We rent pick-and-place cells to packing halls for the season. The cells lift jars, bottles and wrapped fruit, and we need a two-finger, air-driven gripper that survives careless customers.

1. Quantity is 1,000 a year, at no more than €110 each delivered.
2. It must lift items 25 to 65 mm across, weighing up to 0.7 kg, pointing down, on 6 bar. The robot lifts at up to 5 m/s².
3. Fragile items up to 250 g are handled at 2 bar. The gripper must also stand 8 bar.
4. Round, square and uneven items come mixed. It must take them without a change of parts and without marking them.
5. The tips must open to at least 90 mm. For large items, a technician must be able to reset this to 110 mm with hand tools.
6. Mass is at most 400 g. At any opening or setting it must stay within 185 mm from the mounting face, 165 mm wide and 50 mm high.
7. Our robot plate takes four M5 screws from behind, on a 24 mm square. Air comes from a 5/2 valve through two tubes, 4 mm outside and 2.5 mm inside.
8. It runs 60 cycles a minute and 5 million cycles a season, with no greasing.
9. Customers drive the fingers into trays and crate edges. A knocked finger must spring back.
10. Gripping surfaces and fingers wear out. Each must be replaceable on the robot within ten minutes, with hexagon keys.
11. Halls are dry but dusty, at 5 to 35 °C. Units are wiped daily with a damp cloth and never hosed.
12. The maker is a sheet-metal and turning shop with a small moulding cell. No mould may have more than one moving core. One person assembles at a bench with hand tools and an arbor press.

# The design

## What the lift asks of the pads

Lifting 0.7 kg at 5 m/s² takes 0.7 × (9.81 + 5) = 10.4 N. I assume friction of 0.8 between silicone and a dry item. With parallel pads, each must then press with 6.5 N. If the pads lean outward at a wide opening, they push the item out and need more force. That is the case that sizes the cylinder.

## Opening 90 mm from a short cylinder

| Choice | Option | Result |
|---|---|---|
| Opening | Two sliding jaws | Each needs 45 mm of guided travel, on rails exposed to dust and knocks |
| | **Swinging fingers on a linkage** | 12.7 mm of rod travel opens the tips 102.6 mm |
| Finger | Rigid jaw with a soft pad | Touches a jar along a line and passes every knock to the pivots |
| | Inflated finger | One cut ends the grip |
| | **Passive flexible wedge** | Wraps round the item, and a cut doesn't release the air |
| Bore | 16 mm, 6 mm rod | Holds 10.6 N at full opening, almost no margin |
| | **20 mm, 8 mm rod** | Holds 16 N |

The cylinder is a bought 20 × 20 compact type. Its rear threads match the robot plate's 24 mm square.

The rod carries a crosshead with two pivots, B, 42 mm apart. A finger holder swings on each. At 24.5 mm from B, at pivot C, links 21 mm long tie the holder to fixed pivots, A, 75 mm apart on a bracket at the cylinder's front. Pulling the rod closes the fingers, and full opening turns each one 31°.

## Pull against grip

At 6 bar, with 10% lost to seal friction, the pull is 0.9 × π/4 × (20² − 8²) × 0.6 = 143 N.

- **Closed:** each finger gets about 1,450 N·mm about B. At the tips, 95 mm away, that is 15 N.
- **Fully open:** it gets about 1,850 N·mm. At mid pad, 58 mm away, that is 32 N, or about 25 N once friction and the item's pull are counted. The pads now lean outward 24°, so the hold is 2 × 25 × (0.8 cos 24° − sin 24°) = 16 N. The lift needs about 92 N of the 143 N pull.
- **Small items:** the finger's own bend limits the force. Closed pads stand 9.5 mm apart at mid length, so a 25 mm item bends each by 7.75 mm. I estimate 2 N/mm, still to be tested. That gives 15.5 N a pad and a hold of 25 N.

Once the tips meet, the rod runs on 0.5 mm to a polyurethane buffer. This bends each finger about 2 mm, so thin items are gripped too.

## A linkage from one sheet gauge

The price aim rules out milled arms. Bracket, crosshead, holder cheeks and links are all cut from 1.9 mm stainless sheet. One cheek pattern and one link pattern each serve four places.

At 8 bar the pull is 190 N, or 95 N a side. When open, the leaning pads push each finger back with another 21 N. The link pair therefore carries (95 + 21) / cos 21° = 124 N.

- **Base bracket:** it bends over the cylinder's edge. 116 N × 20.5 mm / (33.5 × 1.9² / 6) = 118 MPa, against about 210 MPa proof for 304. A 1.5 mm sheet would see 189 MPa.
- **Crosshead:** at the edge of the rod screw's head, 95 N × 17.5 mm / (20 × 1.9² / 6) = 138 MPa.

## Pivots that stay tight for a season

Play at C shows about fourfold at the tips. Plain bushes would wear, and greasing is ruled out. Twelve shielded, flanged 3 × 7 × 3 ball bearings carry the six pivots.

Each pivot is one turned pin with an M3 thread at each end. A lock nut clamps each bearing's inner ring on the pin's shoulder. The lower bearing at B slides in its seat with 0.4 mm under its flange, so stacked tolerances don't load the balls.

## Fingers that bend, sleeves that wear

The finger is a TPU wedge, 18 mm deep at the root and 14 mm at the tip. Its gripping wall is 2 mm thick. The outer wall is pushed in use, so it gets 3 mm against buckling. Five ribs, and a thinner one at the root, tie the walls together. The five are 2.6 mm thick in the middle and 1.2 mm at the ends, which act as hinges.

A separate silicone sleeve takes the wear. It has a 4 mm grooved pad, a cap over the tip, and barbs that catch behind the ribs.

Four holes at 6 mm pitch run through each finger root and cheek. Moving a finger out by two holes adds 12 mm a side.

## Pieces and how they are made

| Piece | Count | Material | Process at 1,000 a year | What it asks of the shape |
|---|---|---|---|---|
| Base bracket, crosshead | 1 each | Stainless 304 | Laser-cut, folded, reamed | Relief slots beside the ears; seats reamed in line |
| Cheek, link | 4 each | Stainless 304 | Laser-cut, reamed | Flat |
| Base, crosshead and link pins | 2 each | Stainless 303 | Turned; link pin also milled | Round steps; collars at bar diameter |
| Buffer | 1 | TPU | Drilled and parted from rod | Plain ring |
| Finger | 2 | TPU | Injection moulded | 0.5° draft from the middle plane |
| Sleeve | 2 | Silicone | Compression moulded | One core, drawn toward the root |

Also bought are hexagon spacers, screws, lock nuts and two M5 barb elbows.

## Air lines

Both elbows sit under the cylinder and take the 4 mm tubes. The front port closes the fingers and the rear one opens them. There is no wiring.

## Bench order and repair

1. Press the pins into bracket and crosshead, with a prop between the ears.
2. Fit the elbows and bracket to the cylinder, slide on the buffer, and screw on the crosshead.
3. Bond the bearings into the links and upper cheeks. Push two spacers into each finger, draw on its sleeve and screw it to its upper cheek. Fit these holders, then the upper links with their pins.
4. Turn the gripper over and fit the lower cheeks, bearings and links.
5. Close the fingers, centre the tips and tighten the finger screws.

Four M3 screws release a finger forward, with the linkage left alone. A sleeve pulls off over the tip.

## Check against the brief

- **Volume and price:** not costed, so €110 delivered isn't shown. Parts, labour and freight must be priced before release. Folded sheet, shared cheeks and links, and a catalogue cylinder serve volume and price.
- **0.7 kg at 6 bar:** met by calculation, 16 N at full opening against 10.4 N. Friction and the finger's stiffness are to be tested.
- **250 g at 2 bar:** a third of the pressure holds about 5.4 N against 3.7 N. To be tested, as seals take a larger share at low pressure.
- **8 bar:** met in the sheet parts when gripping, at 138 MPa or less outside the crosshead's clamped middle. Across the 4.2 mm hole there, if the clamp took no share, 95 N × 21 mm / (15.8 × 1.9² / 6) = 210 MPa, all of the proof stress. Either the clamp's share must be worked out, or the crosshead made higher. Opening against an obstacle pushes with up to 226 N and is to be tested, as is buckling of the finger's outer wall.
- **Mixed shapes, no marks:** to be tested. Force at mid pad can reach about 39 N at 6 bar, and more near the root.
- **Opening:** met, 102.6 mm against 90, and about 126 mm reset against 110.
- **Mass:** met, 337 g of 400 g.
- **Size:** met, 167 mm long at the worst point of travel, 148 mm wide at the wide setting, and 43 mm high over elbows and pins, within 185 × 165 × 50 mm.
- **Mounting and air:** met, with four M5 threads 11 mm deep on the 24 mm square, and barbs for 4 × 2.5 mm tube.
- **60 cycles a minute:** met. 13.2 mm at 100 mm/s takes 0.13 s each way, of 1 s a cycle.
- **5 million cycles, knocks:** to be tested.
- **Ten-minute repair:** access is met, the time is to be tested.
- **Environment:** to be tested. The bearings have shields, not seals, so fine dust can get in, and damp wiping may rust their steel.
- **Maker's limits:** met. The finger mould has no moving core and the sleeve mould has one.

Two weaknesses stay open. Wide items are pressed less hard at the tips than at mid pad, so the hold on a 65 mm item there must be worked out. Only the rod guide and the links keep the crosshead square, so items should sit near the centre line. How far off they may sit must be worked out, and the buyer asked whether the cells can keep to it. 
Losing air pressure loses the grip, and a falling jar can hurt someone, so this I don't accept: a safe hold without air is missed. Before release, the closing line needs a pilot-operated check valve with a hand vent at the gripper. Still to be worked out are which valve fits the 63 g left and the 50 mm height, of which 43 mm is taken, how the opening line pilots it, where a hand reaches the vent, and what it adds to the price. How long it holds 0.7 kg must then be tested. The model doesn't yet have this valve or its vent.

design.py (build123d, millimetres) builds the pieces and their assembly, and ends with product, the parts list, where each made piece names the folder of its shop programs. Its other words: bodies: what moves as one, the first standing still; joins: how the copies of a body hold; joints: a tree, each at 0 in the pose drawn; stops: copies that meet at the end of a range; loops: pins that close a linkage; order: each copy with the way it comes from, and how far; show: about six seconds of the product at work; stands: false if it is held, hung or bolted down; mounted: what a wall, door or bench holds; part_of: the larger machine; yearly: how many are made in a year; spec: the ratings, loads, sizes and flows of such a product; drives: what moves each axis; tools: tool points with their payload.

FILE: design.py
"""Two-finger adaptive gripper: a compact air cylinder swings two fin-ray fingers through a stainless sheet linkage."""

import math

from build123d import *


# ---- Cylinder: a bought SDA 20 x 20, double-acting. Depths run from its front face to the rear.
BODY = 34
BODY_LENGTH = 39.5
BODY_CHAMFER = 3
BODY_ROUND = 0.5
SLOT_MOUTH = 8  # the extrusion's dovetail switch slot
SLOT_DEPTH = 3
SLOT_FLOOR = 9.4  # the undercut, and the two slots in the sides
BOLT_SQUARE = 24  # four M5 in each end; the rear ones mount the gripper
BOLT, BOLT_CORE, BOLT_PITCH = 5, 4.2, 0.8
BOLT_THREAD = 11
BORE, STROKE = 20, 20
NOSE, NOSE_OUT = 12, 1.5  # pilot for the base bracket
FRONT_COVER, PISTON_THICK = 9.5, 7
PISTON_HUB, PISTON_HUB_OUT = 16, 1  # its end bumpers; the air passes round them
RUNNING_PLAY = 0.05
PORTS_AT = (9.5, 35)  # M5 ports underneath: the front one closes the fingers, the rear one opens them
PORT_THREAD, PORT_DEPTH, ORIFICE = 4.2, 5.5, 1.5
ROD = 8
ROD_THREAD, ROD_CORE, ROD_PITCH = 4, 3.3, 0.7  # M4 in its end
ROD_TAPPED, ROD_DRILLED = 8, 10
ROD_FLATS, ROD_FLATS_LENGTH = 7, 4.5  # for a 7 mm spanner
EDGE = 0.3  # lead-ins and broken edges
BORE_DEPTH = FRONT_COVER + STROKE + PISTON_THICK

ELBOW_BODY, ELBOW_HIGH, ELBOW_SHANK = 7, 6, 3  # M5 barb elbow for 4 x 2.5 tube
ELBOW_BARB, ELBOW_BARB_LENGTH, ELBOW_BARB_AT, ELBOW_BORE = 2.7, 6.5, 3.2, 1.8

# ---- Linkage. The lower links and the lower ends of the pivots mirror the upper ones
SHEET = 1.9
BEND_R = SHEET
BUFFER_D, BUFFER_LENGTH = 19, 9.5
OVERTRAVEL = 0.5  # once the tips have met, the rod runs on so far to the buffer and bends each finger 2 mm
BUFFER_BORE = 8.2  # loose on the rod: slid back, it bares the spanner flats
TRAVEL = 12.7  # from touching tips to the rated opening of 102.6; the buffer takes the rest of the 20 stroke
BASE_HIGH, BASE_SHOULDER, BASE_SLOPE, BASE_ROUND = 33.5, 21.5, 28, 8
BASE_EAR = (35, 42.5)
BASE_RELIEF = 1.5
BASE_PILOT = NOSE + 0.2
BASE_HOLE = 5.3  # the two lower screws
CROSS_HIGH, CROSS_SHOULDER, CROSS_SLOPE, CROSS_ROUND = 20, 12.3, 35, 3
CROSS_EAR = (17, 25)
CROSS_RELIEF = SHEET
CROSS_REACH = 7  # from the crosshead's back to its pivots
CROSS_HOLE = 4.2
EAR_R = 4.5
A_SPAN, B_SPAN = 75, 42  # between the pivots on the base (A) and on the crosshead (B)
LINK_PITCH, LINK_WIDE = 21, 12  # A to C
HOLDER_PITCH, HOLDER_LEAN = 24.5, 20  # B to C, and its angle when closed
CHEEK_R, CHEEK_FRONT, CHEEK_REACH = 7, 28, 17
CHEEK_BACK_R, CHEEK_SIDE_R, CHEEK_CORNER = 100, 35, 0.8
ROW_AT, ROW_PITCH, ROW_HOLES = 11.3, 6, 4  # moved out by two holes, each finger adds 12 to the opening
PIN, PIN_PITCH, PIN_HOLE = 3, 0.5, 3.2

BEARING_D, BEARING_WIDE, FLANGE_D, FLANGE_THICK = 7, 3, 8.1, 0.8  # F683ZZ
BEARING_RINGS = (4.3, 5.9)
BEARING_SEAT = BEARING_D + 0.02  # a slip fit, to bond or to float; a press would take up the balls' play
FLOAT = 0.4  # the upper bearing locates each holder; the lower one slides in its seat, its flange so far off the cheek

# Each pivot is one turned pin. A lock nut at each end clamps a bearing's inner ring on the pin's shoulder.
NUT_HIGH = 4  # ISO 10511 M3
STUD_D = PIN - 0.01  # the journal, and the M3 thread beyond it
STUD_LENGTH = BEARING_WIDE + NUT_HIGH + 2 * PIN_PITCH  # two pitches stand through the nut, so that its nylon ring bears on full threads
STUD_THREAD, STUD_TIP = 5.8, 0.4  # the thread ends inside the bearing
PIN_SEAT, COLLAR_SEAT = 4.5, 5  # reamed: the first in the cheeks and lower ears, the second in the upper ears
PIN_PRESS, PIN_SLIP = 0.04, 0.03  # tight in both ears; the link pin slides in the cheeks, and is bonded in the upper one at the height where the links hold it
PIN_LEAD = (0.15, 0.4)  # radial and axial, before each seat
COLLAR_D, COLLAR_THICK, COLLAR_CHAMFER = 6.5, 1, 0.7  # stops on the upper ear; its face touches only the inner ring
PIN_FLATS, PIN_FLATS_LENGTH = 3.5, 4  # hold the link pin while its nuts are tightened
SPACER_FLATS, SPACER_TAPPED = 4.75, 8  # M3 hexagon spacers in the finger's root, screwed to both cheeks
FINGER_SCREW, ROD_SCREW, BASE_SCREW = 8, 8, 10

# ---- Finger and sleeve. The finger bends round what it holds; both are drawn unloaded.
# Their origin is the centre of the tip; Y runs along the gripping wall to the root.
FINGER_DEEP = 18
FINGER_TAPER, TAPER_FROM = 1.5, 77  # each side falls toward the tip
FINGER_REACH = 83.5  # from the row of holes to the tip's centre
PAD_LEAN, WEDGE, TIP_R = 7, 18.5, 1.5
WALL, BACK_WALL = 2, 3  # the gripping wall is pulled and wraps; the outer wall is pushed, and must not buckle
DRAFT, CELL_ROUND = 0.5, 0.4
RIBS, RIB_FIRST, RIB_PITCH = 5, 21.6, 11.3
RIB_NECK, RIB_THICK, NECK_LENGTH, NECK_RAMP = 1.2, 2.6, 4, 1.3  # stiff in the middle, hinged at both walls
EJECTOR_PAD = 4.4  # on one side of the middle rib
SOLID_TIP = 11
ROOT_BAR, ROOT_ROUND = 8.4, 1  # the bar that lies between the cheeks
ROOT_FRONT = 3.7  # of which so much lies ahead of its holes
ROOT_HOLE = SPACER_FLATS - 0.2  # hexagonal: grips a spacer and keeps it from turning
RIDGES, RIDGE_FIRST, RIDGE_PITCH = 21, 14, 3.5
RIDGE_HIGH, RIDGE_FOOT, RIDGE_TOP = 0.3, 2.8, 1.8
PAD, PAD_LENGTH, SLEEVE_ROUND = 4, 76.5, 1
LIP, LIP_REACH = 1.6, 3.4
HOOK, HOOK_RAMP, HOOK_GAP = 0.8, 2.4, 2.6  # a barb under each lip in every cell: it rides over the ribs on its ramp and catches behind one
CAP_MOUTH = 10.5
TREADS, TREAD_FIRST, TREAD_PITCH = 9, 15, 8.4  # grooves that notch the pad's edges; their 45 degree chevron across the pad
TREAD_WIDE, TREAD_DEEP, TREAD_DRAFT = 2.8, 1.1, 20
TIP_GAP = 0.1  # set within the finger screws' play; under air the soft tips press flat on each other

# ---- Places, closed. The right side is worked out; the left is the same turned about the rod.
AXIS_Z = BODY / 2 + ELBOW_HIGH
ROD_OUT = SHEET + OVERTRAVEL + BUFFER_LENGTH
ROD_LENGTH = ROD_OUT + FRONT_COVER + TRAVEL
B = Vector(B_SPAN / 2, -ROD_OUT - CROSS_REACH)
C = B + Vector(HOLDER_PITCH, 0).rotate(Axis.Z, -HOLDER_LEAN)
A = Vector(A_SPAN / 2, C.Y + math.sqrt(LINK_PITCH**2 - (C.X - A_SPAN / 2) ** 2))
HOLDER = Pos((B + C) / 2) * Rot(0, 0, -HOLDER_LEAN)
LINK = Pos((A + C) / 2) * Rot(0, 0, math.degrees(math.atan2(C.Y - A.Y, C.X - A.X)))
ROW = [((k - (ROW_HOLES - 1) / 2) * ROW_PITCH, -ROW_AT) for k in range(ROW_HOLES)]
AHEAD = (HOLDER * Pos(0, -ROW_AT - FINGER_REACH)).position
TIP = AHEAD + Vector(1, -math.tan(math.radians(HOLDER_LEAN))) * (TIP_R + PAD + TIP_GAP / 2 - AHEAD.X)
FINGER = Pos(TIP) * Rot(0, 0, -PAD_LEAN)
ROOT = FINGER.inverse() * HOLDER  # the holder, seen from the finger
SPINE, BACK = Rot(0, 0, -WEDGE / 2), Rot(0, 0, -WEDGE)  # the finger's middle line and its outer wall
RIBS_AT = [RIB_FIRST + k * RIB_PITCH for k in range(RIBS)]
RIB_MIDDLE = (WALL - BACK_WALL) / 2  # the ribs' middles, beside the finger's middle line
BOLTS = [(x * BOLT_SQUARE / 2, y * BOLT_SQUARE / 2) for x in (1, -1) for y in (1, -1)]

# Heights of the pivot stacks above and below the rod
CHEEK_Z = FINGER_DEEP / 2
LINK_BEARING_Z = CHEEK_Z + SHEET + COLLAR_THICK
LINK_Z = LINK_BEARING_Z + BEARING_WIDE - FLANGE_THICK - SHEET
CHEEK_BEARING_Z = CHEEK_Z + SHEET + FLANGE_THICK - BEARING_WIDE
CROSS_EAR_Z = CHEEK_BEARING_Z - COLLAR_THICK - SHEET

ON_FOOT = (Align.CENTER, Align.CENTER, Align.MIN)
HANGING = (Align.CENTER, Align.CENTER, Align.MAX)


def half_section(points):
    """A half section of (radius, z) points, to revolve about Z."""
    with BuildSketch(Plane.XZ) as section:
        Polygon(*points, align=None)
    return section.sketch


# ---- Cylinder, bought as a unit. Its covers, rod guide and seals are drawn in one with the body and the rod


def body_profile():
    """The extrusion: chamfered square, three switch slots, four holes at the M5 core size."""
    with BuildSketch() as profile:
        Rectangle(BODY, BODY)
        chamfer(profile.vertices(), BODY_CHAMFER)
        flare = (SLOT_FLOOR - SLOT_MOUTH) / 2
        with PolarLocations(BODY / 2, 3, start_angle=180, angular_range=270):
            Polygon((0, SLOT_MOUTH / 2), (-SLOT_DEPTH, SLOT_MOUTH / 2 + flare), (-SLOT_DEPTH, -SLOT_MOUTH / 2 - flare), (0, -SLOT_MOUTH / 2), align=None, mode=Mode.SUBTRACT)
        fillet(profile.vertices(), BODY_ROUND)
        with Locations(*BOLTS):
            Circle(BOLT_CORE / 2, mode=Mode.SUBTRACT)
    return profile.sketch


def make_cylinder_body():
    with BuildPart() as body:
        extrude(body_profile(), amount=BODY_LENGTH)
        Cylinder(NOSE / 2, NOSE_OUT, align=HANGING)
        chamfer(body.edges().sort_by(Axis.Z)[0], EDGE)
        guide, hub, bore, relief = (ROD + RUNNING_PLAY) / 2, PISTON_HUB / 2, BORE / 2, FRONT_COVER - ORIFICE
        room = [(0, -NOSE_OUT), (guide, -NOSE_OUT), (guide, FRONT_COVER), (hub, FRONT_COVER), (hub, relief), (bore, relief), (bore, BORE_DEPTH), (0, BORE_DEPTH)]
        revolve(half_section(room), Axis.Z, mode=Mode.SUBTRACT)
        with Locations((0, 0, 0), (0, 0, BODY_LENGTH - BOLT_THREAD)), Locations(*BOLTS):
            Cylinder(BOLT / 2, BOLT_THREAD, align=ON_FOOT, mode=Mode.SUBTRACT)
        with Locations(*[Pos(0, BODY / 2, z) * Rot(90, 0, 0) for z in PORTS_AT]):
            Cylinder(BOLT / 2, PORT_THREAD, align=ON_FOOT, mode=Mode.SUBTRACT)
            Cylinder(BOLT_CORE / 2, PORT_DEPTH, align=ON_FOOT, mode=Mode.SUBTRACT)
            Cylinder(ORIFICE / 2, BODY / 2, align=ON_FOOT, mode=Mode.SUBTRACT)
    return body.part


def make_piston_rod():
    """Rod and piston, tapped for the crosshead at z = 0."""
    with BuildPart() as piston_rod:
        Cylinder(ROD / 2, ROD_LENGTH, align=ON_FOOT)
        chamfer(piston_rod.edges().sort_by(Axis.Z)[0], EDGE)
        with Locations((0, 0, ROD_LENGTH + PISTON_THICK / 2)):
            Cylinder(PISTON_HUB / 2, PISTON_THICK)
            Cylinder((BORE - RUNNING_PLAY) / 2, PISTON_THICK - 2 * PISTON_HUB_OUT)
        Cylinder(ROD_THREAD / 2, ROD_TAPPED, align=ON_FOOT, mode=Mode.SUBTRACT)
        Cylinder(ROD_CORE / 2, ROD_DRILLED, align=ON_FOOT, mode=Mode.SUBTRACT)
        with GridLocations(0, ROD_FLATS + ROD, 1, 2):
            Box(ROD, ROD, ROD_FLATS_LENGTH, align=ON_FOOT, mode=Mode.SUBTRACT)
    return piston_rod.part


def make_buffer():
    with BuildPart() as buffer:
        Cylinder(BUFFER_D / 2, BUFFER_LENGTH, align=ON_FOOT)
        Hole(BUFFER_BORE / 2)
    return buffer.part


# ---- Sheet linkage


def web_outline(high, shoulder, slope, round_, ear, relief, ear_z):
    """A bracket's flat middle: full height to the shoulders, then falling to a relief slot beside each ear."""
    slot, bend = ear[0] - relief, ear_z - BEND_R
    corner = high / 2 - (slot - shoulder) * math.tan(math.radians(slope))
    floor = bend - SHEET / 2 + relief / 2 - 0.1
    with BuildSketch() as web:
        with BuildLine():
            Polyline((ear[0], floor), (ear[0], bend), (ear[1], bend), (ear[1], 0), (0, 0), (0, high / 2), (shoulder, high / 2), (slot, corner), (slot, floor))
            ThreePointArc((slot, floor), (slot + relief / 2, floor - relief / 2), (ear[0], floor))
        make_face()
        fillet(web.vertices().sort_by_distance((shoulder, high / 2))[0], round_)
        fillet(web.vertices().sort_by_distance((slot, corner))[0], SHEET / 2)
        mirror(about=Plane.XZ)
        mirror(about=Plane.YZ)
    return web.sketch


def ear_outline(ear, x, reach):
    """An ear beyond its bend; its second coordinate is the height above the bracket's back."""
    start = BEND_R + SHEET
    with BuildSketch() as outline:
        with Locations((x, reach)):
            Circle(EAR_R)
        Polygon((ear[0], start), (ear[1], start), (x + EAR_R, reach), (ear[0], reach), align=None)
        with Locations((x, start)):
            Rectangle(4 * EAR_R, EAR_R, align=(Align.CENTER, Align.MAX), mode=Mode.SUBTRACT)
    return outline.sketch


def folded_ears(ear, x, reach, ear_z):
    """Four ears with their bends; each pair is reamed in line for a stepped pin."""
    with BuildPart() as ears:
        with BuildSketch(Plane.YZ.offset(ear[0])):
            with Locations((ear_z - BEND_R, BEND_R + SHEET)):
                Circle(BEND_R + SHEET)
                Circle(BEND_R, mode=Mode.SUBTRACT)
                Rectangle(2 * (BEND_R + SHEET), 2 * (BEND_R + SHEET), align=(Align.MIN, Align.MAX), mode=Mode.INTERSECT)
        extrude(amount=ear[1] - ear[0])
        with BuildSketch(Plane.XZ.offset(-ear_z - SHEET)):
            add(ear_outline(ear, x, reach))
        extrude(amount=SHEET)
        mirror(about=Plane.XZ)
        with Locations(Pos(x, ear_z + SHEET, reach) * Rot(-90, 0, 0)):
            Hole(PIN_SEAT / 2)
            CounterSinkHole(COLLAR_SEAT / 2, COLLAR_SEAT / 2 + EDGE, depth=SHEET, counter_sink_angle=90)
        mirror(about=Plane.YZ)
    return ears.part


BASE_EARS = dict(ear=BASE_EAR, x=A.X, reach=-A.Y, ear_z=CHEEK_Z)
CROSS_EARS = dict(ear=CROSS_EAR, x=B.X, reach=CROSS_REACH, ear_z=CROSS_EAR_Z)


def base_web():
    with BuildSketch() as web:
        add(web_outline(BASE_HIGH, BASE_SHOULDER, BASE_SLOPE, BASE_ROUND, BASE_EAR, BASE_RELIEF, CHEEK_Z))
        Circle(BASE_PILOT / 2, mode=Mode.SUBTRACT)
        with Locations(*BOLTS):
            Circle(BASE_HOLE / 2, mode=Mode.SUBTRACT)
    return web.sketch


def make_base_bracket():
    with BuildPart() as bracket:
        extrude(base_web(), amount=SHEET, dir=(0, 0, 1))
        add(folded_ears(**BASE_EARS))
    return bracket.part


def crosshead_web():
    with BuildSketch() as web:
        add(web_outline(CROSS_HIGH, CROSS_SHOULDER, CROSS_SLOPE, CROSS_ROUND, CROSS_EAR, CROSS_RELIEF, CROSS_EAR_Z))
        Circle(CROSS_HOLE / 2, mode=Mode.SUBTRACT)
    return web.sketch


def make_crosshead():
    with BuildPart() as crosshead:
        extrude(crosshead_web(), amount=SHEET, dir=(0, 0, 1))
        add(folded_ears(**CROSS_EARS))
    return crosshead.part


def seat_edges(shape):
    return [e for e in shape.edges().filter_by(GeomType.CIRCLE) if round(2 * e.radius, 2) in (BEARING_SEAT, PIN_SEAT)]


def make_link():
    with BuildPart() as link:
        with BuildSketch():
            SlotCenterToCenter(LINK_PITCH, LINK_WIDE)
        extrude(amount=SHEET)
        with GridLocations(LINK_PITCH, 0, 2, 1):
            Hole(BEARING_SEAT / 2)
        chamfer(seat_edges(link.faces().sort_by(Axis.Z)[-1]), EDGE)
    return link.part


def crossing(p, r, q, s):
    """Where the circle r about p meets the circle s about q, left of the way from p to q."""
    way, far = (q - p).normalized(), (q - p).length
    along = (far**2 + r**2 - s**2) / (2 * far)
    return p + way * along + way.rotate(Axis.Z, 90) * math.sqrt(r**2 - along**2)


def make_cheek():
    """One side of a finger holder: bearing seat for B, pin seat for C, and the row of finger holes."""
    lobe, corner = Vector(HOLDER_PITCH / 2, 0), Vector(CHEEK_FRONT / 2, -CHEEK_REACH)
    back = lobe + (crossing(-lobe, CHEEK_R + CHEEK_BACK_R, lobe, CHEEK_R + CHEEK_BACK_R) - lobe).normalized() * CHEEK_R
    side = lobe + (crossing(lobe, CHEEK_R + CHEEK_SIDE_R, corner, CHEEK_SIDE_R) - lobe).normalized() * CHEEK_R
    with BuildPart() as cheek:
        with BuildSketch() as outline:
            with BuildLine():
                RadiusArc(corner, side, CHEEK_SIDE_R)
                ThreePointArc(side, lobe + Vector(CHEEK_R, 0), back)
                mirror(about=Plane.YZ)
                RadiusArc(back, (-back.X, back.Y), CHEEK_BACK_R)
                Line((-corner.X, corner.Y), corner)
            make_face()
            fillet(outline.vertices().group_by(Axis.Y)[0], CHEEK_CORNER)
        extrude(amount=SHEET, dir=(0, 0, 1))
        with Locations(-lobe):
            Hole(BEARING_SEAT / 2)
        with Locations(lobe):
            Hole(PIN_SEAT / 2)
        chamfer(seat_edges(cheek), EDGE)
        with Locations(*ROW):
            Hole(PIN_HOLE / 2)
    return cheek.part


# ---- Pivot pins. They stand along z, with z = 0 at the height of the rod.


def pivot_pin(body):
    """A body of (radius, z) points from the lower shoulder to the upper one, with a stud beyond each."""
    low, high = body[0][1], body[-1][1]
    with BuildPart() as pin:
        with Locations((0, 0, low - STUD_LENGTH)):
            Cylinder(STUD_D / 2, high - low + 2 * STUD_LENGTH, align=ON_FOOT)
        chamfer(pin.edges().filter_by(GeomType.CIRCLE), STUD_TIP)
        revolve(half_section([(0, low), *body, (0, high)]), Axis.Z)
    return pin.part


def pressed_body(ear_z, low):
    """A seat for each ear, the upper one larger so that the lower passes freely, and the collar."""
    small, large, collar = (PIN_SEAT + PIN_PRESS) / 2, (COLLAR_SEAT + PIN_PRESS) / 2, COLLAR_D / 2
    (inward, along), under = PIN_LEAD, ear_z + SHEET
    top = under + COLLAR_THICK
    return [(small - inward, low), (small, low + along), (small, ear_z - 3 * along), (large, ear_z - along), (large, under),
            (collar, under), (collar, top - COLLAR_CHAMFER), (collar - COLLAR_CHAMFER, top)]


def sliding_body(shoulder):
    r, (inward, along) = (PIN_SEAT - PIN_SLIP) / 2, PIN_LEAD
    return [(r - inward, -shoulder), (r, along - shoulder), (r, shoulder - along), (r - inward, shoulder)]


BASE_PIN = pressed_body(CHEEK_Z, -LINK_BEARING_Z)
CROSSHEAD_PIN = pressed_body(CROSS_EAR_Z, -CHEEK_BEARING_Z - FLOAT)
LINK_PIN = sliding_body(LINK_BEARING_Z)


def make_base_pin():
    return pivot_pin(BASE_PIN)


def make_crosshead_pin():
    return pivot_pin(CROSSHEAD_PIN)


def make_link_pin():
    with BuildPart() as pin:
        add(pivot_pin(LINK_PIN))
        with GridLocations(0, PIN_FLATS + PIN_SEAT, 1, 2):
            Box(PIN_SEAT, PIN_SEAT, PIN_FLATS_LENGTH, mode=Mode.SUBTRACT)
    return pin.part


# ---- Finger and sleeve


def half_wide(at, grown=0):
    """Half the finger's width at a place on its middle line, with its faces moved out by grown."""
    half = math.radians(WEDGE / 2)
    return (TIP_R + grown) / math.cos(half) + at * math.tan(half)


def half_deep(y):
    return FINGER_DEEP / 2 - (TAPER_FROM - y) * math.tan(math.radians(FINGER_TAPER))


def wedge_outline(grown=0):
    """The finger's wedge with its round tip, running on past the root."""
    r, far = TIP_R + grown, FINGER_REACH + 2 * ROOT_BAR
    outer = [(BACK * Pos(r, y)).position for y in (0, far)]
    with BuildSketch() as wedge:
        with BuildLine():
            Polyline(*outer, (-r, far + ROOT_BAR), (-r, 0))
            ThreePointArc((-r, 0), (0, -r), outer[0])
        make_face()
    return wedge.sketch


def side_view(grown=0):
    """All that lies between the finger's two sides, moved out by grown."""
    near, far = -2 * PAD, FINGER_REACH + 4 * ROOT_BAR
    edge = [(near, half_deep(near) + grown), (TAPER_FROM, half_deep(TAPER_FROM) + grown), (far, half_deep(TAPER_FROM) + grown)]
    with BuildPart() as slab:
        with BuildSketch(Plane.YZ):
            Polygon(*[(y, -z) for y, z in edge], *edge[::-1], align=None)
        extrude(amount=2 * CHEEK_FRONT, both=True)
    return slab.part


def rib_edge(at):
    """One face of a rib about its own middle, from wall to wall: neck, ramp, thick middle, ramp, neck."""
    span = half_wide(at, -(WALL + BACK_WALL) / 2)
    neck = span - min(NECK_LENGTH, 0.55 * span)
    thick = neck - min(NECK_RAMP, 0.3 * span)
    right = [(span + WALL, RIB_NECK / 2), (neck, RIB_NECK / 2), (thick, RIB_THICK / 2)]
    return right + [(-x, y) for x, y in right[::-1]]


def finger_outline():
    with BuildSketch() as outline:
        add(wedge_outline())
        with Locations(ROOT * Pos(0, -ROW_AT - ROOT_FRONT + ROOT_BAR)):
            Rectangle(2 * CHEEK_FRONT, CHEEK_FRONT, align=(Align.CENTER, Align.MIN), mode=Mode.SUBTRACT)
        fillet(outline.vertices().sort_by(Axis.Y)[-2:], ROOT_ROUND)
        with Locations(*[BACK * Pos(TIP_R, RIDGE_FIRST + k * RIDGE_PITCH) for k in range(RIDGES)]):
            Polygon((0, -RIDGE_FOOT / 2), (RIDGE_HIGH, -RIDGE_TOP / 2), (RIDGE_HIGH, RIDGE_TOP / 2), (0, RIDGE_FOOT / 2), (-WALL / 2, 0), align=None)
    return outline.sketch


def finger_cells():
    """The open cells between the two walls; the last is a slot between the root rib and the screw bar."""
    far = FINGER_REACH + ROOT_BAR
    root_rib = ROOT * Pos(RIB_MIDDLE, -CHEEK_REACH)
    with BuildSketch() as cells:
        with Locations(SPINE):
            Polygon(*[(half_wide(at, -BACK_WALL), at) for at in (SOLID_TIP, far)], *[(-half_wide(at, -WALL), at) for at in (far, SOLID_TIP)], align=None)
        for at in RIBS_AT:
            with Locations(SPINE * Pos(RIB_MIDDLE, at)):
                Polygon(*rib_edge(at), *[(-x, -y) for x, y in rib_edge(at)], align=None, mode=Mode.SUBTRACT)
        face = [(-x, -y) for x, y in rib_edge(RIBS_AT[-1] + RIB_PITCH)]
        with Locations(root_rib):
            Polygon(*face, (face[-1][0], RIB_NECK / 2), (face[0][0], RIB_NECK / 2), align=None, mode=Mode.SUBTRACT)
        with Locations(ROOT * Pos(0, -ROW_AT - ROOT_FRONT)):
            Rectangle(2 * CHEEK_FRONT, CHEEK_FRONT, align=(Align.CENTER, Align.MIN), mode=Mode.SUBTRACT)
        fillet(cells.vertices(), CELL_ROUND)
    return cells.sketch


def make_finger():
    """Fin-ray finger, drafted both ways from a parting at z = 0."""
    with BuildPart() as finger:
        extrude(finger_outline(), amount=FINGER_DEEP / 2, taper=DRAFT)
        for cell in finger_cells().faces():
            extrude(-cell.moved(Pos(0, 0, FINGER_DEEP / 2)), amount=FINGER_DEEP / 2, taper=DRAFT, mode=Mode.SUBTRACT)
        mirror(about=Plane.XY)
        with BuildSketch():
            with Locations(SPINE * Pos(RIB_MIDDLE, RIBS_AT[RIBS // 2])):
                Circle(EJECTOR_PAD / 2)
        extrude(amount=FINGER_DEEP / 2, taper=DRAFT)
        add(side_view(), mode=Mode.INTERSECT)
        with BuildSketch() as hexagons:
            with Locations(ROOT), Locations(*ROW):
                RegularPolygon(ROOT_HOLE / 2, 6, major_radius=False, rotation=30)
        for way in (1, -1):
            extrude(hexagons.sketch, amount=way * FINGER_DEEP / 2, taper=-DRAFT, mode=Mode.SUBTRACT)
    return finger.part


def sleeve_room():
    """What the finger takes up inside the sleeve: its wedge, less the two rails behind the wall from which the barbs are cut."""
    with BuildPart() as rails:
        with BuildSketch(Plane.YZ.offset(WALL - TIP_R)):
            ends = (SOLID_TIP + HOOK_GAP / 2, PAD_LENGTH)
            Polygon(*[(y, half_deep(y) - HOOK) for y in ends], *[(y, FINGER_DEEP) for y in ends[::-1]], align=None)
        extrude(amount=LIP_REACH - WALL)
        mirror(about=Plane.XY)
    with BuildPart() as room:
        extrude(wedge_outline(), amount=FINGER_DEEP, both=True)
        add(side_view(), mode=Mode.INTERSECT)
        add(rails.part, mode=Mode.SUBTRACT)
    return room.part


def make_sleeve():
    """Notched pad with a cap for the tip, and two lips whose barbs clip behind the gripping wall between the ribs."""
    with BuildPart() as sleeve:
        extrude(wedge_outline(PAD), amount=FINGER_DEEP, both=True)
        with Locations((0, PAD_LENGTH)):
            Box(4 * CHEEK_FRONT, 2 * CHEEK_FRONT, 4 * FINGER_DEEP, align=(Align.CENTER, Align.MIN, Align.CENTER), mode=Mode.SUBTRACT)
        add(side_view(LIP), mode=Mode.INTERSECT)
        fillet([e for e in sleeve.edges() if abs(e.center().Z) > FINGER_DEEP / 4 and e.center().Y < PAD_LENGTH - 1], SLEEVE_ROUND)
        with BuildSketch():
            with Locations(BACK * Pos(0, CAP_MOUTH)):
                Rectangle(4 * CHEEK_FRONT, 2 * PAD_LENGTH, align=(Align.CENTER, Align.MIN))
            with Locations((LIP_REACH - TIP_R, 0)):
                Rectangle(4 * CHEEK_FRONT, 4 * PAD_LENGTH, align=(Align.MAX, Align.CENTER), mode=Mode.SUBTRACT)
        extrude(amount=FINGER_DEEP, both=True, mode=Mode.SUBTRACT)
        with BuildSketch(Plane.YZ.offset(-TIP_R - PAD)):
            leg, half = FINGER_DEEP / 2 + 2 * LIP, TREAD_WIDE / 2
            with Locations(*[(TREAD_FIRST + k * TREAD_PITCH, 0) for k in range(TREADS)]):
                Polygon((half, 0), (half - leg, leg), (-half - leg, leg), (-half, 0), (-half - leg, -leg), (half - leg, -leg), align=None)
        extrude(amount=TREAD_DEEP, taper=TREAD_DRAFT, mode=Mode.SUBTRACT)
        add(sleeve_room(), mode=Mode.SUBTRACT)
        with BuildSketch(Plane.YZ.offset(WALL - TIP_R)):
            ribs = [(SPINE * Pos(-half_wide(at, -WALL), at)).position.Y for at in RIBS_AT]
            for start in [y - HOOK_GAP / 2 for y in ribs] + [PAD_LENGTH]:
                ramp, end = start - HOOK_RAMP, start + HOOK_GAP
                edge = [(ramp, half_deep(ramp) - HOOK), (start, half_deep(start)), (end, half_deep(end))]
                Polygon(*[(y, -z) for y, z in edge], *edge[::-1], align=None)
        extrude(amount=LIP_REACH - WALL, mode=Mode.SUBTRACT)
    return sleeve.part


# ---- Bought parts


def make_finger_spacer():
    with BuildPart() as spacer:
        with BuildSketch():
            RegularPolygon(SPACER_FLATS / 2, 6, major_radius=False, rotation=30)
        extrude(amount=CHEEK_Z, both=True)
        face, corner = SPACER_FLATS / 2 - EDGE / 2, SPACER_FLATS / 2 + 2 * EDGE
        end = [(PIN / 2, CHEEK_Z - SPACER_TAPPED), (PIN / 2, CHEEK_Z), (face, CHEEK_Z), (corner, CHEEK_Z - corner + face)]
        points = [(0, CHEEK_Z - SPACER_TAPPED), *end]
        revolve(half_section([*[(r, -z) for r, z in points], *points[::-1]]), Axis.Z, mode=Mode.INTERSECT)
    return spacer.part


def make_air_elbow():
    with BuildPart() as elbow:
        with BuildSketch():
            RegularPolygon(ELBOW_BODY / 2, 6, major_radius=False, rotation=30)
        extrude(amount=ELBOW_HIGH)
        chamfer(elbow.edges().group_by(Axis.Z)[-1], 2 * EDGE)
        Cylinder(BOLT / 2, ELBOW_SHANK, align=HANGING)
        start = ELBOW_BODY / 2
        with Locations(Pos(0, 0, ELBOW_BARB_AT) * Rot(0, 90, 0)):
            Cylinder(ELBOW_BARB / 2, start + ELBOW_BARB_LENGTH / 2, align=ON_FOOT)
            with Locations((0, 0, start + ELBOW_BARB_LENGTH / 2)):
                Cone(ELBOW_BARB / 2 + 0.4, ELBOW_BARB / 2 - 0.1, ELBOW_BARB_LENGTH / 2, align=ON_FOOT)
            Cylinder(ELBOW_BORE / 2, start + ELBOW_BARB_LENGTH, align=ON_FOOT, mode=Mode.SUBTRACT)
        with Locations((0, 0, -ELBOW_SHANK)):
            Cylinder(ELBOW_BORE / 2 + 0.2, ELBOW_SHANK + ELBOW_BARB_AT + 1.2, align=ON_FOOT, mode=Mode.SUBTRACT)
    return elbow.part


def make_bearing_outer():
    """Flanged outer ring with its two shields."""
    ring, shield, top = BEARING_RINGS[1] / 2, BEARING_RINGS[0] / 2 + 0.1, BEARING_WIDE
    with BuildPart() as outer:
        points = [(ring, 0), (BEARING_D / 2 - 0.1, 0), (BEARING_D / 2, 0.1), (BEARING_D / 2, top - FLANGE_THICK), (FLANGE_D / 2, top - FLANGE_THICK), (FLANGE_D / 2, top),
                  (ring, top), (ring, top - EDGE), (shield, top - EDGE), (shield, EDGE), (ring, EDGE)]
        revolve(half_section(points), Axis.Z)
    return outer.part


def make_bearing_inner():
    with BuildPart() as inner:
        Cylinder(BEARING_RINGS[0] / 2, BEARING_WIDE, align=ON_FOOT)
        Hole(PIN / 2)
    return inner.part


def make_cap_screw(d, length):
    """ISO 4762."""
    head, key = {3: (5.5, 2.5), 4: (7, 3)}[d]
    with BuildPart() as screw:
        Cylinder(head / 2, d, align=ON_FOOT)
        Cylinder(d / 2, length, align=HANGING)
        ends = screw.edges().filter_by(GeomType.CIRCLE).sort_by(Axis.Z)
        chamfer([ends[0], ends[-1]], d / 10)
        with BuildSketch(Plane.XY.offset(d)):
            RegularPolygon(key / 2, 6, major_radius=False)
        extrude(amount=-0.55 * d, mode=Mode.SUBTRACT)
    return screw.part


def make_base_screw():
    """ISO 7045 M5, cross recess."""
    head, high, rim, recess = 9.5, 3.7, 1.5, 4.9
    with BuildPart() as screw:
        with BuildSketch(Plane.XZ):
            with BuildLine():
                Polyline((recess / 2, high), (0, high), (0, -BASE_SCREW), (BOLT / 2 - 0.6, -BASE_SCREW), (BOLT / 2, 0.6 - BASE_SCREW), (BOLT / 2, 0), (head / 2, 0), (head / 2, rim))
                RadiusArc((head / 2, rim), (recess / 2, high), -2.8)
            make_face()
        revolve(axis=Axis.Z)
        for plane in (Plane.XZ, Plane.YZ):
            with BuildSketch(plane):
                Polygon((-0.8, 1), (0.8, 1), (recess / 2, high + 0.1), (-recess / 2, high + 0.1), align=None)
            extrude(amount=0.5, both=True, mode=Mode.SUBTRACT)
    return screw.part


def make_lock_nut():
    """ISO 10511 M3."""
    flats, hexagon, high, collar = 5.5, 2.4, NUT_HIGH, 5.2
    with BuildPart() as nut:
        with BuildSketch():
            RegularPolygon(flats / 2, 6, major_radius=False)
        extrude(amount=high)
        points = [(PIN / 2, 0), (flats / 2, 0), (3.3, 0.4), (3.3, hexagon - 0.4), (flats / 2 - 0.05, hexagon), (collar / 2, hexagon), (collar / 2, high - 0.4), (collar / 2 - 0.4, high),
                  (1.9, high), (1.9, high - 0.3), (PIN / 2, high - 0.3)]
        revolve(half_section(points), Axis.Z, mode=Mode.INTERSECT)
    return nut.part


if __name__ == "__main__":
    centre = Pos(0, 0, AXIS_Z)
    rearward, forward = centre * Rot(-90, 0, 0), centre * Rot(90, 0, 0)  # z along the rod
    sides = [centre, centre * Rot(0, 180, 0)]  # right, left
    faces = [Rot(180, 0, 0), Rot(0, 0, 0)]  # lower, upper

    def upright(point):
        return [Pos(side * point.X, point.Y, AXIS_Z) for side in (1, -1)]

    def plates(above, below):
        """Right lower, right upper, left lower, left upper."""
        return [sides[0] * below, sides[0] * above, sides[1] * above, sides[1] * below]

    # Pivots 1 to 6: A, C and B, each right then left. Each has a lower and an upper bearing, and a nut on each.
    heights = [(p, [LINK_BEARING_Z] * 2) for p in upright(A) + upright(C)] + [(p, [CHEEK_BEARING_Z + FLOAT, CHEEK_BEARING_Z]) for p in upright(B)]
    bearings = [p * face * Pos(0, 0, z) for p, pair in heights for face, z in zip(faces, pair)]
    spacers = [side * HOLDER * Pos(*hole) for side in sides for hole in (ROW[0], ROW[-1])]
    screw_heads = [Pos(p.position) * face * Pos(0, 0, CHEEK_Z + SHEET) for p in spacers for face in faces]

    elbow, base_screw, finger_screw, nut = make_air_elbow(), make_base_screw(), make_cap_screw(PIN, FINGER_SCREW), make_lock_nut()
    cheek, link, finger, sleeve, spacer = make_cheek(), make_link(), make_finger(), make_sleeve(), make_finger_spacer()
    base_pin, crosshead_pin, link_pin = make_base_pin(), make_crosshead_pin(), make_link_pin()
    outer_ring, inner_ring = make_bearing_outer(), make_bearing_inner()

    assembly = Compound(children=[
        rearward * make_cylinder_body(),  # Cylinder body-1
        rearward * Pos(0, 0, -ROD_OUT) * make_piston_rod(),  # Piston rod-1
        *[Pos(0, y, ELBOW_HIGH) * faces[0] * elbow for y in PORTS_AT],  # Air elbow
        forward * make_base_bracket(),  # Base bracket-1
        *[forward * Pos(x, y, SHEET) * base_screw for x, y in BOLTS],  # Base screw
        forward * Pos(0, 0, SHEET + OVERTRAVEL) * make_buffer(),  # Buffer-1
        forward * Pos(0, 0, ROD_OUT) * make_crosshead(),  # Crosshead-1
        forward * Pos(0, 0, ROD_OUT + SHEET) * make_cap_screw(ROD_THREAD, ROD_SCREW),  # Rod screw-1
        *[place * cheek for place in plates(HOLDER * Pos(0, 0, CHEEK_Z), HOLDER * Pos(0, 0, -CHEEK_Z - SHEET))],  # Cheek
        *[place * link for place in plates(LINK * Pos(0, 0, LINK_Z), LINK * faces[0] * Pos(0, 0, LINK_Z))],  # Link
        *[side * FINGER * finger for side in sides],  # Finger
        *[side * FINGER * sleeve for side in sides],  # Sleeve
        *[place * spacer for place in spacers],  # Finger spacer
        *[place * finger_screw for place in screw_heads],  # Finger screw
        *[place * base_pin for place in upright(A)],  # Base pin
        *[place * link_pin for place in upright(C)],  # Link pin
        *[place * crosshead_pin for place in upright(B)],  # Crosshead pin
        *[place * outer_ring for place in bearings],  # Bearing outer ring
        *[place * inner_ring for place in bearings],  # Bearing inner ring
        *[place * Pos(0, 0, BEARING_WIDE) * nut for place in bearings],  # Lock nut
    ])


def copies(name, *numbers):
    return [f"{name}-{n}" for n in numbers]


def at(point, side=1):
    return [side * point.X, point.Y, AXIS_Z]


def lower_upper(pivot):
    return 2 * pivot - 1, 2 * pivot


def clamped(pivot):
    """The inner rings and nuts on a pivot's pin."""
    return [c for name in ("Bearing inner ring", "Lock nut") for c in copies(name, *lower_upper(pivot))]


def finger_set(n):
    """The spacers, lower screws and upper screws that hold one finger between its cheeks."""
    return copies("Finger spacer", 2 * n - 1, 2 * n), copies("Finger screw", 4 * n - 3, 4 * n - 1), copies("Finger screw", 4 * n - 2, 4 * n)


def bearing(n):
    return [f"Bearing outer ring-{n}", f"Bearing inner ring-{n}"]


def put(what, way=None, travel=15):
    return {"put": what if isinstance(what, list) else [what], **({"from": way, "travel": travel} if way else {})}


UP, DOWN, FRONT = [0, 0, 1], [0, 0, -1], [0, -1, 0]
HANDS = ((1, "right", 1), (2, "left", -1))


def upper_steps(n, hand, side):
    """From above: the finger on its upper cheek, then the upper link with the link pin. Each is nutted before the next comes."""
    plate, a, c, b = (lower_upper(k)[1] for k in (n, n, n + 2, n + 4))
    spacers, _, screws = finger_set(n)
    along_pad = list(Vector(0, -1).rotate(Axis.Z, -side * PAD_LEAN))  # the sleeve is wetted with alcohol and drawn on by its root end
    return [
        {"group": f"{hand} finger", "steps": [put(f"Finger-{n}"), put(spacers, UP, 25), put(f"Sleeve-{n}", along_pad, PAD_LENGTH + 10)]},
        {"group": f"{hand} upper cheek", "steps": [put(f"Cheek-{plate}"), put(bearing(b), UP)]},
        {"group": f"{hand} holder", "steps": [put(f"@{hand} finger"), put(f"@{hand} upper cheek", UP), put(screws, UP)]},
        {"group": f"{hand} upper link", "steps": [put(f"Link-{plate}"), put(bearing(a), UP), put(bearing(c), UP), put(f"Link pin-{n}", DOWN), put(f"Lock nut-{c}", UP)]},
        put(f"@{hand} holder", UP, 35), put(f"Lock nut-{b}", UP), put(f"@{hand} upper link", UP, 45), put(f"Lock nut-{a}", UP)]


def lower_steps(n, hand, _):
    """With the gripper turned over: the lower cheek, piloted by the link pin and its floating bearing, then the lower link."""
    plate, a, c, b = (lower_upper(k)[0] for k in (n, n, n + 2, n + 4))
    return [
        {"group": f"{hand} lower link", "steps": [put(f"Link-{plate}"), put(bearing(a), DOWN), put(bearing(c), DOWN)]},
        put(f"Cheek-{plate}", DOWN), put(bearing(b), DOWN), put(f"Lock nut-{b}", DOWN), put(finger_set(n)[1], DOWN),
        put(f"@{hand} lower link", DOWN), put(copies("Lock nut", a, c), DOWN)]


STEEL = dict(material="stainless steel 304", finish="stainless steel")
TURNED = dict(material="stainless steel 303", finish="stainless steel")
SDA = f"SDA {BORE} x {STROKE} compact air cylinder, double-acting, 1.5 to 10 bar, hard-chromed rod, profiled seals, greased for life"
F683 = dict(bought="F683ZZ flanged ball bearing 3 x 7 x 3", material="bearing steel 100Cr6", finish="stainless steel")
WORKING_BAR, MOST_BAR = 6, 8
SEAL_LOSS = 0.1  # friction of the piston and rod seals
PULL, STALL = (round((1 - SEAL_LOSS) * math.pi / 4 * (BORE**2 - ROD**2) * bar / 10) for bar in (WORKING_BAR, MOST_BAR))  # newtons, closing


def swings(stroke):
    """How far the holder and the link have turned outward at that place of the rod."""
    b = B - Vector(0, stroke)
    c = crossing(A, LINK_PITCH, b, HOLDER_PITCH)
    return math.degrees(math.atan2(c.Y - b.Y, c.X - b.X)) + HOLDER_LEAN, math.degrees(math.asin((c.X - A.X) / LINK_PITCH) - math.asin((C.X - A.X) / LINK_PITCH))


FINGER_SQUEEZE, LINK_SQUEEZE = swings(-OVERTRAVEL)
FINGER_SWING = swings(TRAVEL)[0]  # 31 degrees
LINK_SWING = math.degrees(math.asin((B.X + HOLDER_PITCH - A.X) / LINK_PITCH) - math.asin((C.X - A.X) / LINK_PITCH))  # 4.3 degrees, when B and C stand level
PAYLOAD_KG = 0.7
HOLD_NEWTONS = 13
GRIP = (FINGER * Pos(-TIP_R - PAD, PAD_LENGTH / 2)).position


def thread(male, d, pitch, start, end):
    return {"male": male, "d": d, "pitch": pitch, "from": list(start), "to": list(end)}


def stud_threads(body):
    tips = ((body[0][1] - STUD_LENGTH, 1), (body[-1][1] + STUD_LENGTH, -1))
    return [thread(True, PIN, PIN_PITCH, (0, 0, z), (0, 0, z + way * STUD_THREAD)) for z, way in tips]


product = {
    "name": "Two-finger pneumatic fin-ray gripper",
    "yearly": 1000,
    "part_of": "pick-and-place robot",
    "stands": False,
    "mounted": ["Cylinder body-1"],
    "pieces": {
        "Cylinder body": {"bought": SDA, "material": "aluminium 6063-T6", "finish": "#969795 anodised aluminium", "grams": 82,
                          "threads": [*[thread(False, BOLT, BOLT_PITCH, (x, y, z), (x, y, z + way * BOLT_THREAD)) for z, way in ((0, 1), (BODY_LENGTH, -1)) for x, y in BOLTS],
                                      *[thread(False, BOLT, BOLT_PITCH, (0, BODY / 2, z), (0, BODY / 2 - PORT_THREAD, z)) for z in PORTS_AT]]},
        "Piston rod": {"bought": SDA, "material": "steel C45", "finish": "chrome", "grams": 18, "threads": [thread(False, ROD_THREAD, ROD_PITCH, (0, 0, 0), (0, 0, ROD_TAPPED))]},
        "Buffer": {"folder": "buffer", "material": "TPU", "finish": "#9aad1e plastic"},
        "Base bracket": {"folder": "base_bracket", **STEEL},
        "Crosshead": {"folder": "crosshead", **STEEL},
        "Cheek": {"folder": "cheek", **STEEL},
        "Link": {"folder": "link", **STEEL},
        "Base pin": {"folder": "base_pin", **TURNED, "threads": stud_threads(BASE_PIN)},
        "Crosshead pin": {"folder": "crosshead_pin", **TURNED, "threads": stud_threads(CROSSHEAD_PIN)},
        "Link pin": {"folder": "link_pin", **TURNED, "threads": stud_threads(LINK_PIN)},
        "Finger": {"folder": "finger", "material": "TPU", "finish": "#0868d8 plastic"},  # 98 Shore A (52 D), with a modulus of 100 MPa
        "Sleeve": {"folder": "sleeve", "material": "silicone", "finish": "#93a3bf translucent rubber"},
        "Air elbow": {"bought": "M5 swivel barb elbow with sealing washer, for 4 x 2.5 tube, 10 bar", "material": "brass C360", "finish": "nickel", "grams": 2.3,
                      "threads": [thread(True, BOLT, BOLT_PITCH, (0, 0, 0), (0, 0, -ELBOW_SHANK))]},
        "Bearing outer ring": {**F683, "grams": 0.4},
        "Bearing inner ring": {**F683, "grams": 0.15},
        "Finger spacer": {"bought": f"M{PIN} x {FINGER_DEEP} hexagon spacer, {SPACER_FLATS} across flats, tapped at both ends", **TURNED, "grams": 2,
                          "threads": [thread(False, PIN, PIN_PITCH, (0, 0, way * CHEEK_Z), (0, 0, way * (CHEEK_Z - SPACER_TAPPED))) for way in (1, -1)]},
        "Base screw": {"bought": f"ISO7045 M{BOLT}x{BASE_SCREW}", "material": "bolt steel 23MnB4", "finish": "bright zinc steel"},
        "Rod screw": {"bought": f"ISO4762 M{ROD_THREAD}x{ROD_SCREW}", **STEEL},
        "Finger screw": {"bought": f"ISO4762 M{PIN}x{FINGER_SCREW}", **STEEL},
        "Lock nut": {"bought": f"ISO10511 M{PIN}", **STEEL},
    },
    "bodies": {
        "frame": ["Cylinder body-1"],
        "rod": ["Piston rod-1", "Buffer-1", "Crosshead-1", "Rod screw-1", *copies("Crosshead pin", 1, 2), *clamped(5), *clamped(6)],
        **{f"{hand} finger": [*copies("Cheek", *lower_upper(n)), f"Finger-{n}", f"Sleeve-{n}", *sum(finger_set(n), []),
                              *copies("Bearing outer ring", *lower_upper(n + 4)), f"Link pin-{n}", *clamped(n + 2)] for n, hand, _ in HANDS},
        **{f"{hand} links": [*copies("Link", *lower_upper(n)), *copies("Bearing outer ring", *lower_upper(n), *lower_upper(n + 2))] for n, hand, _ in HANDS},
    },
    "joins": [
        *[[f"Bearing outer ring-{k + step}", f"Link-{k}", "glue"] for k in range(1, 5) for step in (0, 4)],
        *[[f"Bearing outer ring-{k + 8}", f"Cheek-{k}", "glue"] for k in (2, 4)],
        *[[f"Link pin-{n}", f"Cheek-{2 * n}", "glue"] for n in (1, 2)],
        *[[f"Sleeve-{n}", f"Finger-{n}", "snap"] for n in (1, 2)],
        *[[spacer, f"Finger-{n}", "press"] for n in (1, 2) for spacer in finger_set(n)[0]],
        *[[f"{pin}-{n}", bracket, "press"] for pin, bracket in (("Base pin", "Base bracket-1"), ("Crosshead pin", "Crosshead-1")) for n in (1, 2)],
    ],
    # Below 0 the tips press on each other and the fingers bend
    "joints": [
        {"name": "stroke", "type": "slide", "on": "frame", "moves": "rod", "at": [0, 0, AXIS_Z], "axis": FRONT, "range": [-OVERTRAVEL, TRAVEL]},
        *[{"name": f"{hand} finger", "type": "hinge", "on": "rod", "moves": f"{hand} finger", "at": at(B, side), "axis": [0, 0, side], "range": [round(FINGER_SQUEEZE - 0.1, 1), round(FINGER_SWING + 0.1, 1)]} for _, hand, side in HANDS],
        *[{"name": f"{hand} links", "type": "hinge", "on": "frame", "moves": f"{hand} links", "at": at(A, side), "axis": [0, 0, side], "range": [round(LINK_SQUEEZE - 0.1, 1), round(LINK_SWING + 0.1, 1)]} for _, hand, side in HANDS],
    ],
    "loops": [{"between": [f"{hand} links", f"{hand} finger"], "at": at(C, side), "axis": UP} for _, hand, side in HANDS],
    "stops": [{"joint": "stroke", "at": -OVERTRAVEL, "between": ["Buffer-1", "Base bracket-1"]}, {"joint": "stroke", "at": TRAVEL, "between": ["Piston rod-1", "Cylinder body-1"]}],
    # Supply: compressed air, 2 to 8 bar, from the host's 5/2 valve through two 4 mm tubes that end on the elbows.
    # Air elbow-1 feeds the rod side and closes the fingers; Air elbow-2 feeds the piston side and opens them. There are no electrics,
    # and the piston has no magnet, so the switch slots stay empty. Regulator, flow controls, stop circuit and guard are the host's.
    # The ratings are those of closing; the cylinder opens with a fifth more
    "drives": [{"joint": "stroke", "by": ["Cylinder body-1", "Piston rod-1"], "rated": PULL, "peak": STALL, "speed": 100}],
    "tools": [{"on": "Sleeve-1", "at": at(GRIP), "payload_kg": PAYLOAD_KG}],  # both pads share it
    "order": [
        # The pins are pressed in up to their collars, with a prop between the ears
        {"group": "base", "steps": [put("Base bracket-1"), put(copies("Base pin", 1, 2), UP, 40)]},
        {"group": "crosshead", "steps": [put("Crosshead-1"), put(copies("Crosshead pin", 1, 2), UP, 35)]},
        put(["Cylinder body-1", "Piston rod-1"]), put(copies("Air elbow", 1, 2), DOWN),
        put("@base", FRONT, 20), put(copies("Base screw", 1, 2, 3, 4), FRONT), put("Buffer-1", FRONT), put("@crosshead", FRONT), put("Rod screw-1", FRONT),
        *[step for steps in (upper_steps, lower_steps) for hand in HANDS for step in steps(*hand)],
    ],
    "show": [
        {"move": {"stroke": TRAVEL}, "seconds": 1.2},
        {"move": {"stroke": TRAVEL / 2}, "seconds": 1},
        {"move": {"stroke": TRAVEL / 2}, "seconds": 0.8},
        {"move": {"stroke": TRAVEL}, "seconds": 0.8},
        {"move": {"stroke": 0}, "seconds": 0.8},
        {"move": {"stroke": TRAVEL}, "seconds": 0.6},
        {"move": {"stroke": 0}, "seconds": 0.8},
    ],
    "spec": {
        "grams": 337,
        "mates": [["Cylinder body-1", f"holes {BOLT_SQUARE}"]],
        "work": [{"drive": "stroke", "by": "fluid", "out": "right finger", "travel": round(FINGER_SWING - FINGER_SQUEEZE), "newtons": round(2 * HOLD_NEWTONS * (B.Y - GRIP.Y)), "rated": PULL}],
        "loads": [{"in": "Cylinder body-1", "bar": MOST_BAR}, {"joint": "stroke", "newtons": STALL},
                  *[{"on": f"Sleeve-{n}", "newtons": HOLD_NEWTONS, "way": [side, 0, 0], "at": at(GRIP, side)} for n, _, side in HANDS]],
        "flows": [{"of": "air", "bar": MOST_BAR, "in": [ELBOW_BODY / 2 + ELBOW_BARB_LENGTH - 1, port, ELBOW_HIGH - ELBOW_BARB_AT], "out": [0, room, AXIS_Z - (BORE + ROD) / 4], "bore": 1.2}
                  for port, room in zip(PORTS_AT, (FRONT_COVER + TRAVEL / 2, BORE_DEPTH - 3))],
    },
}
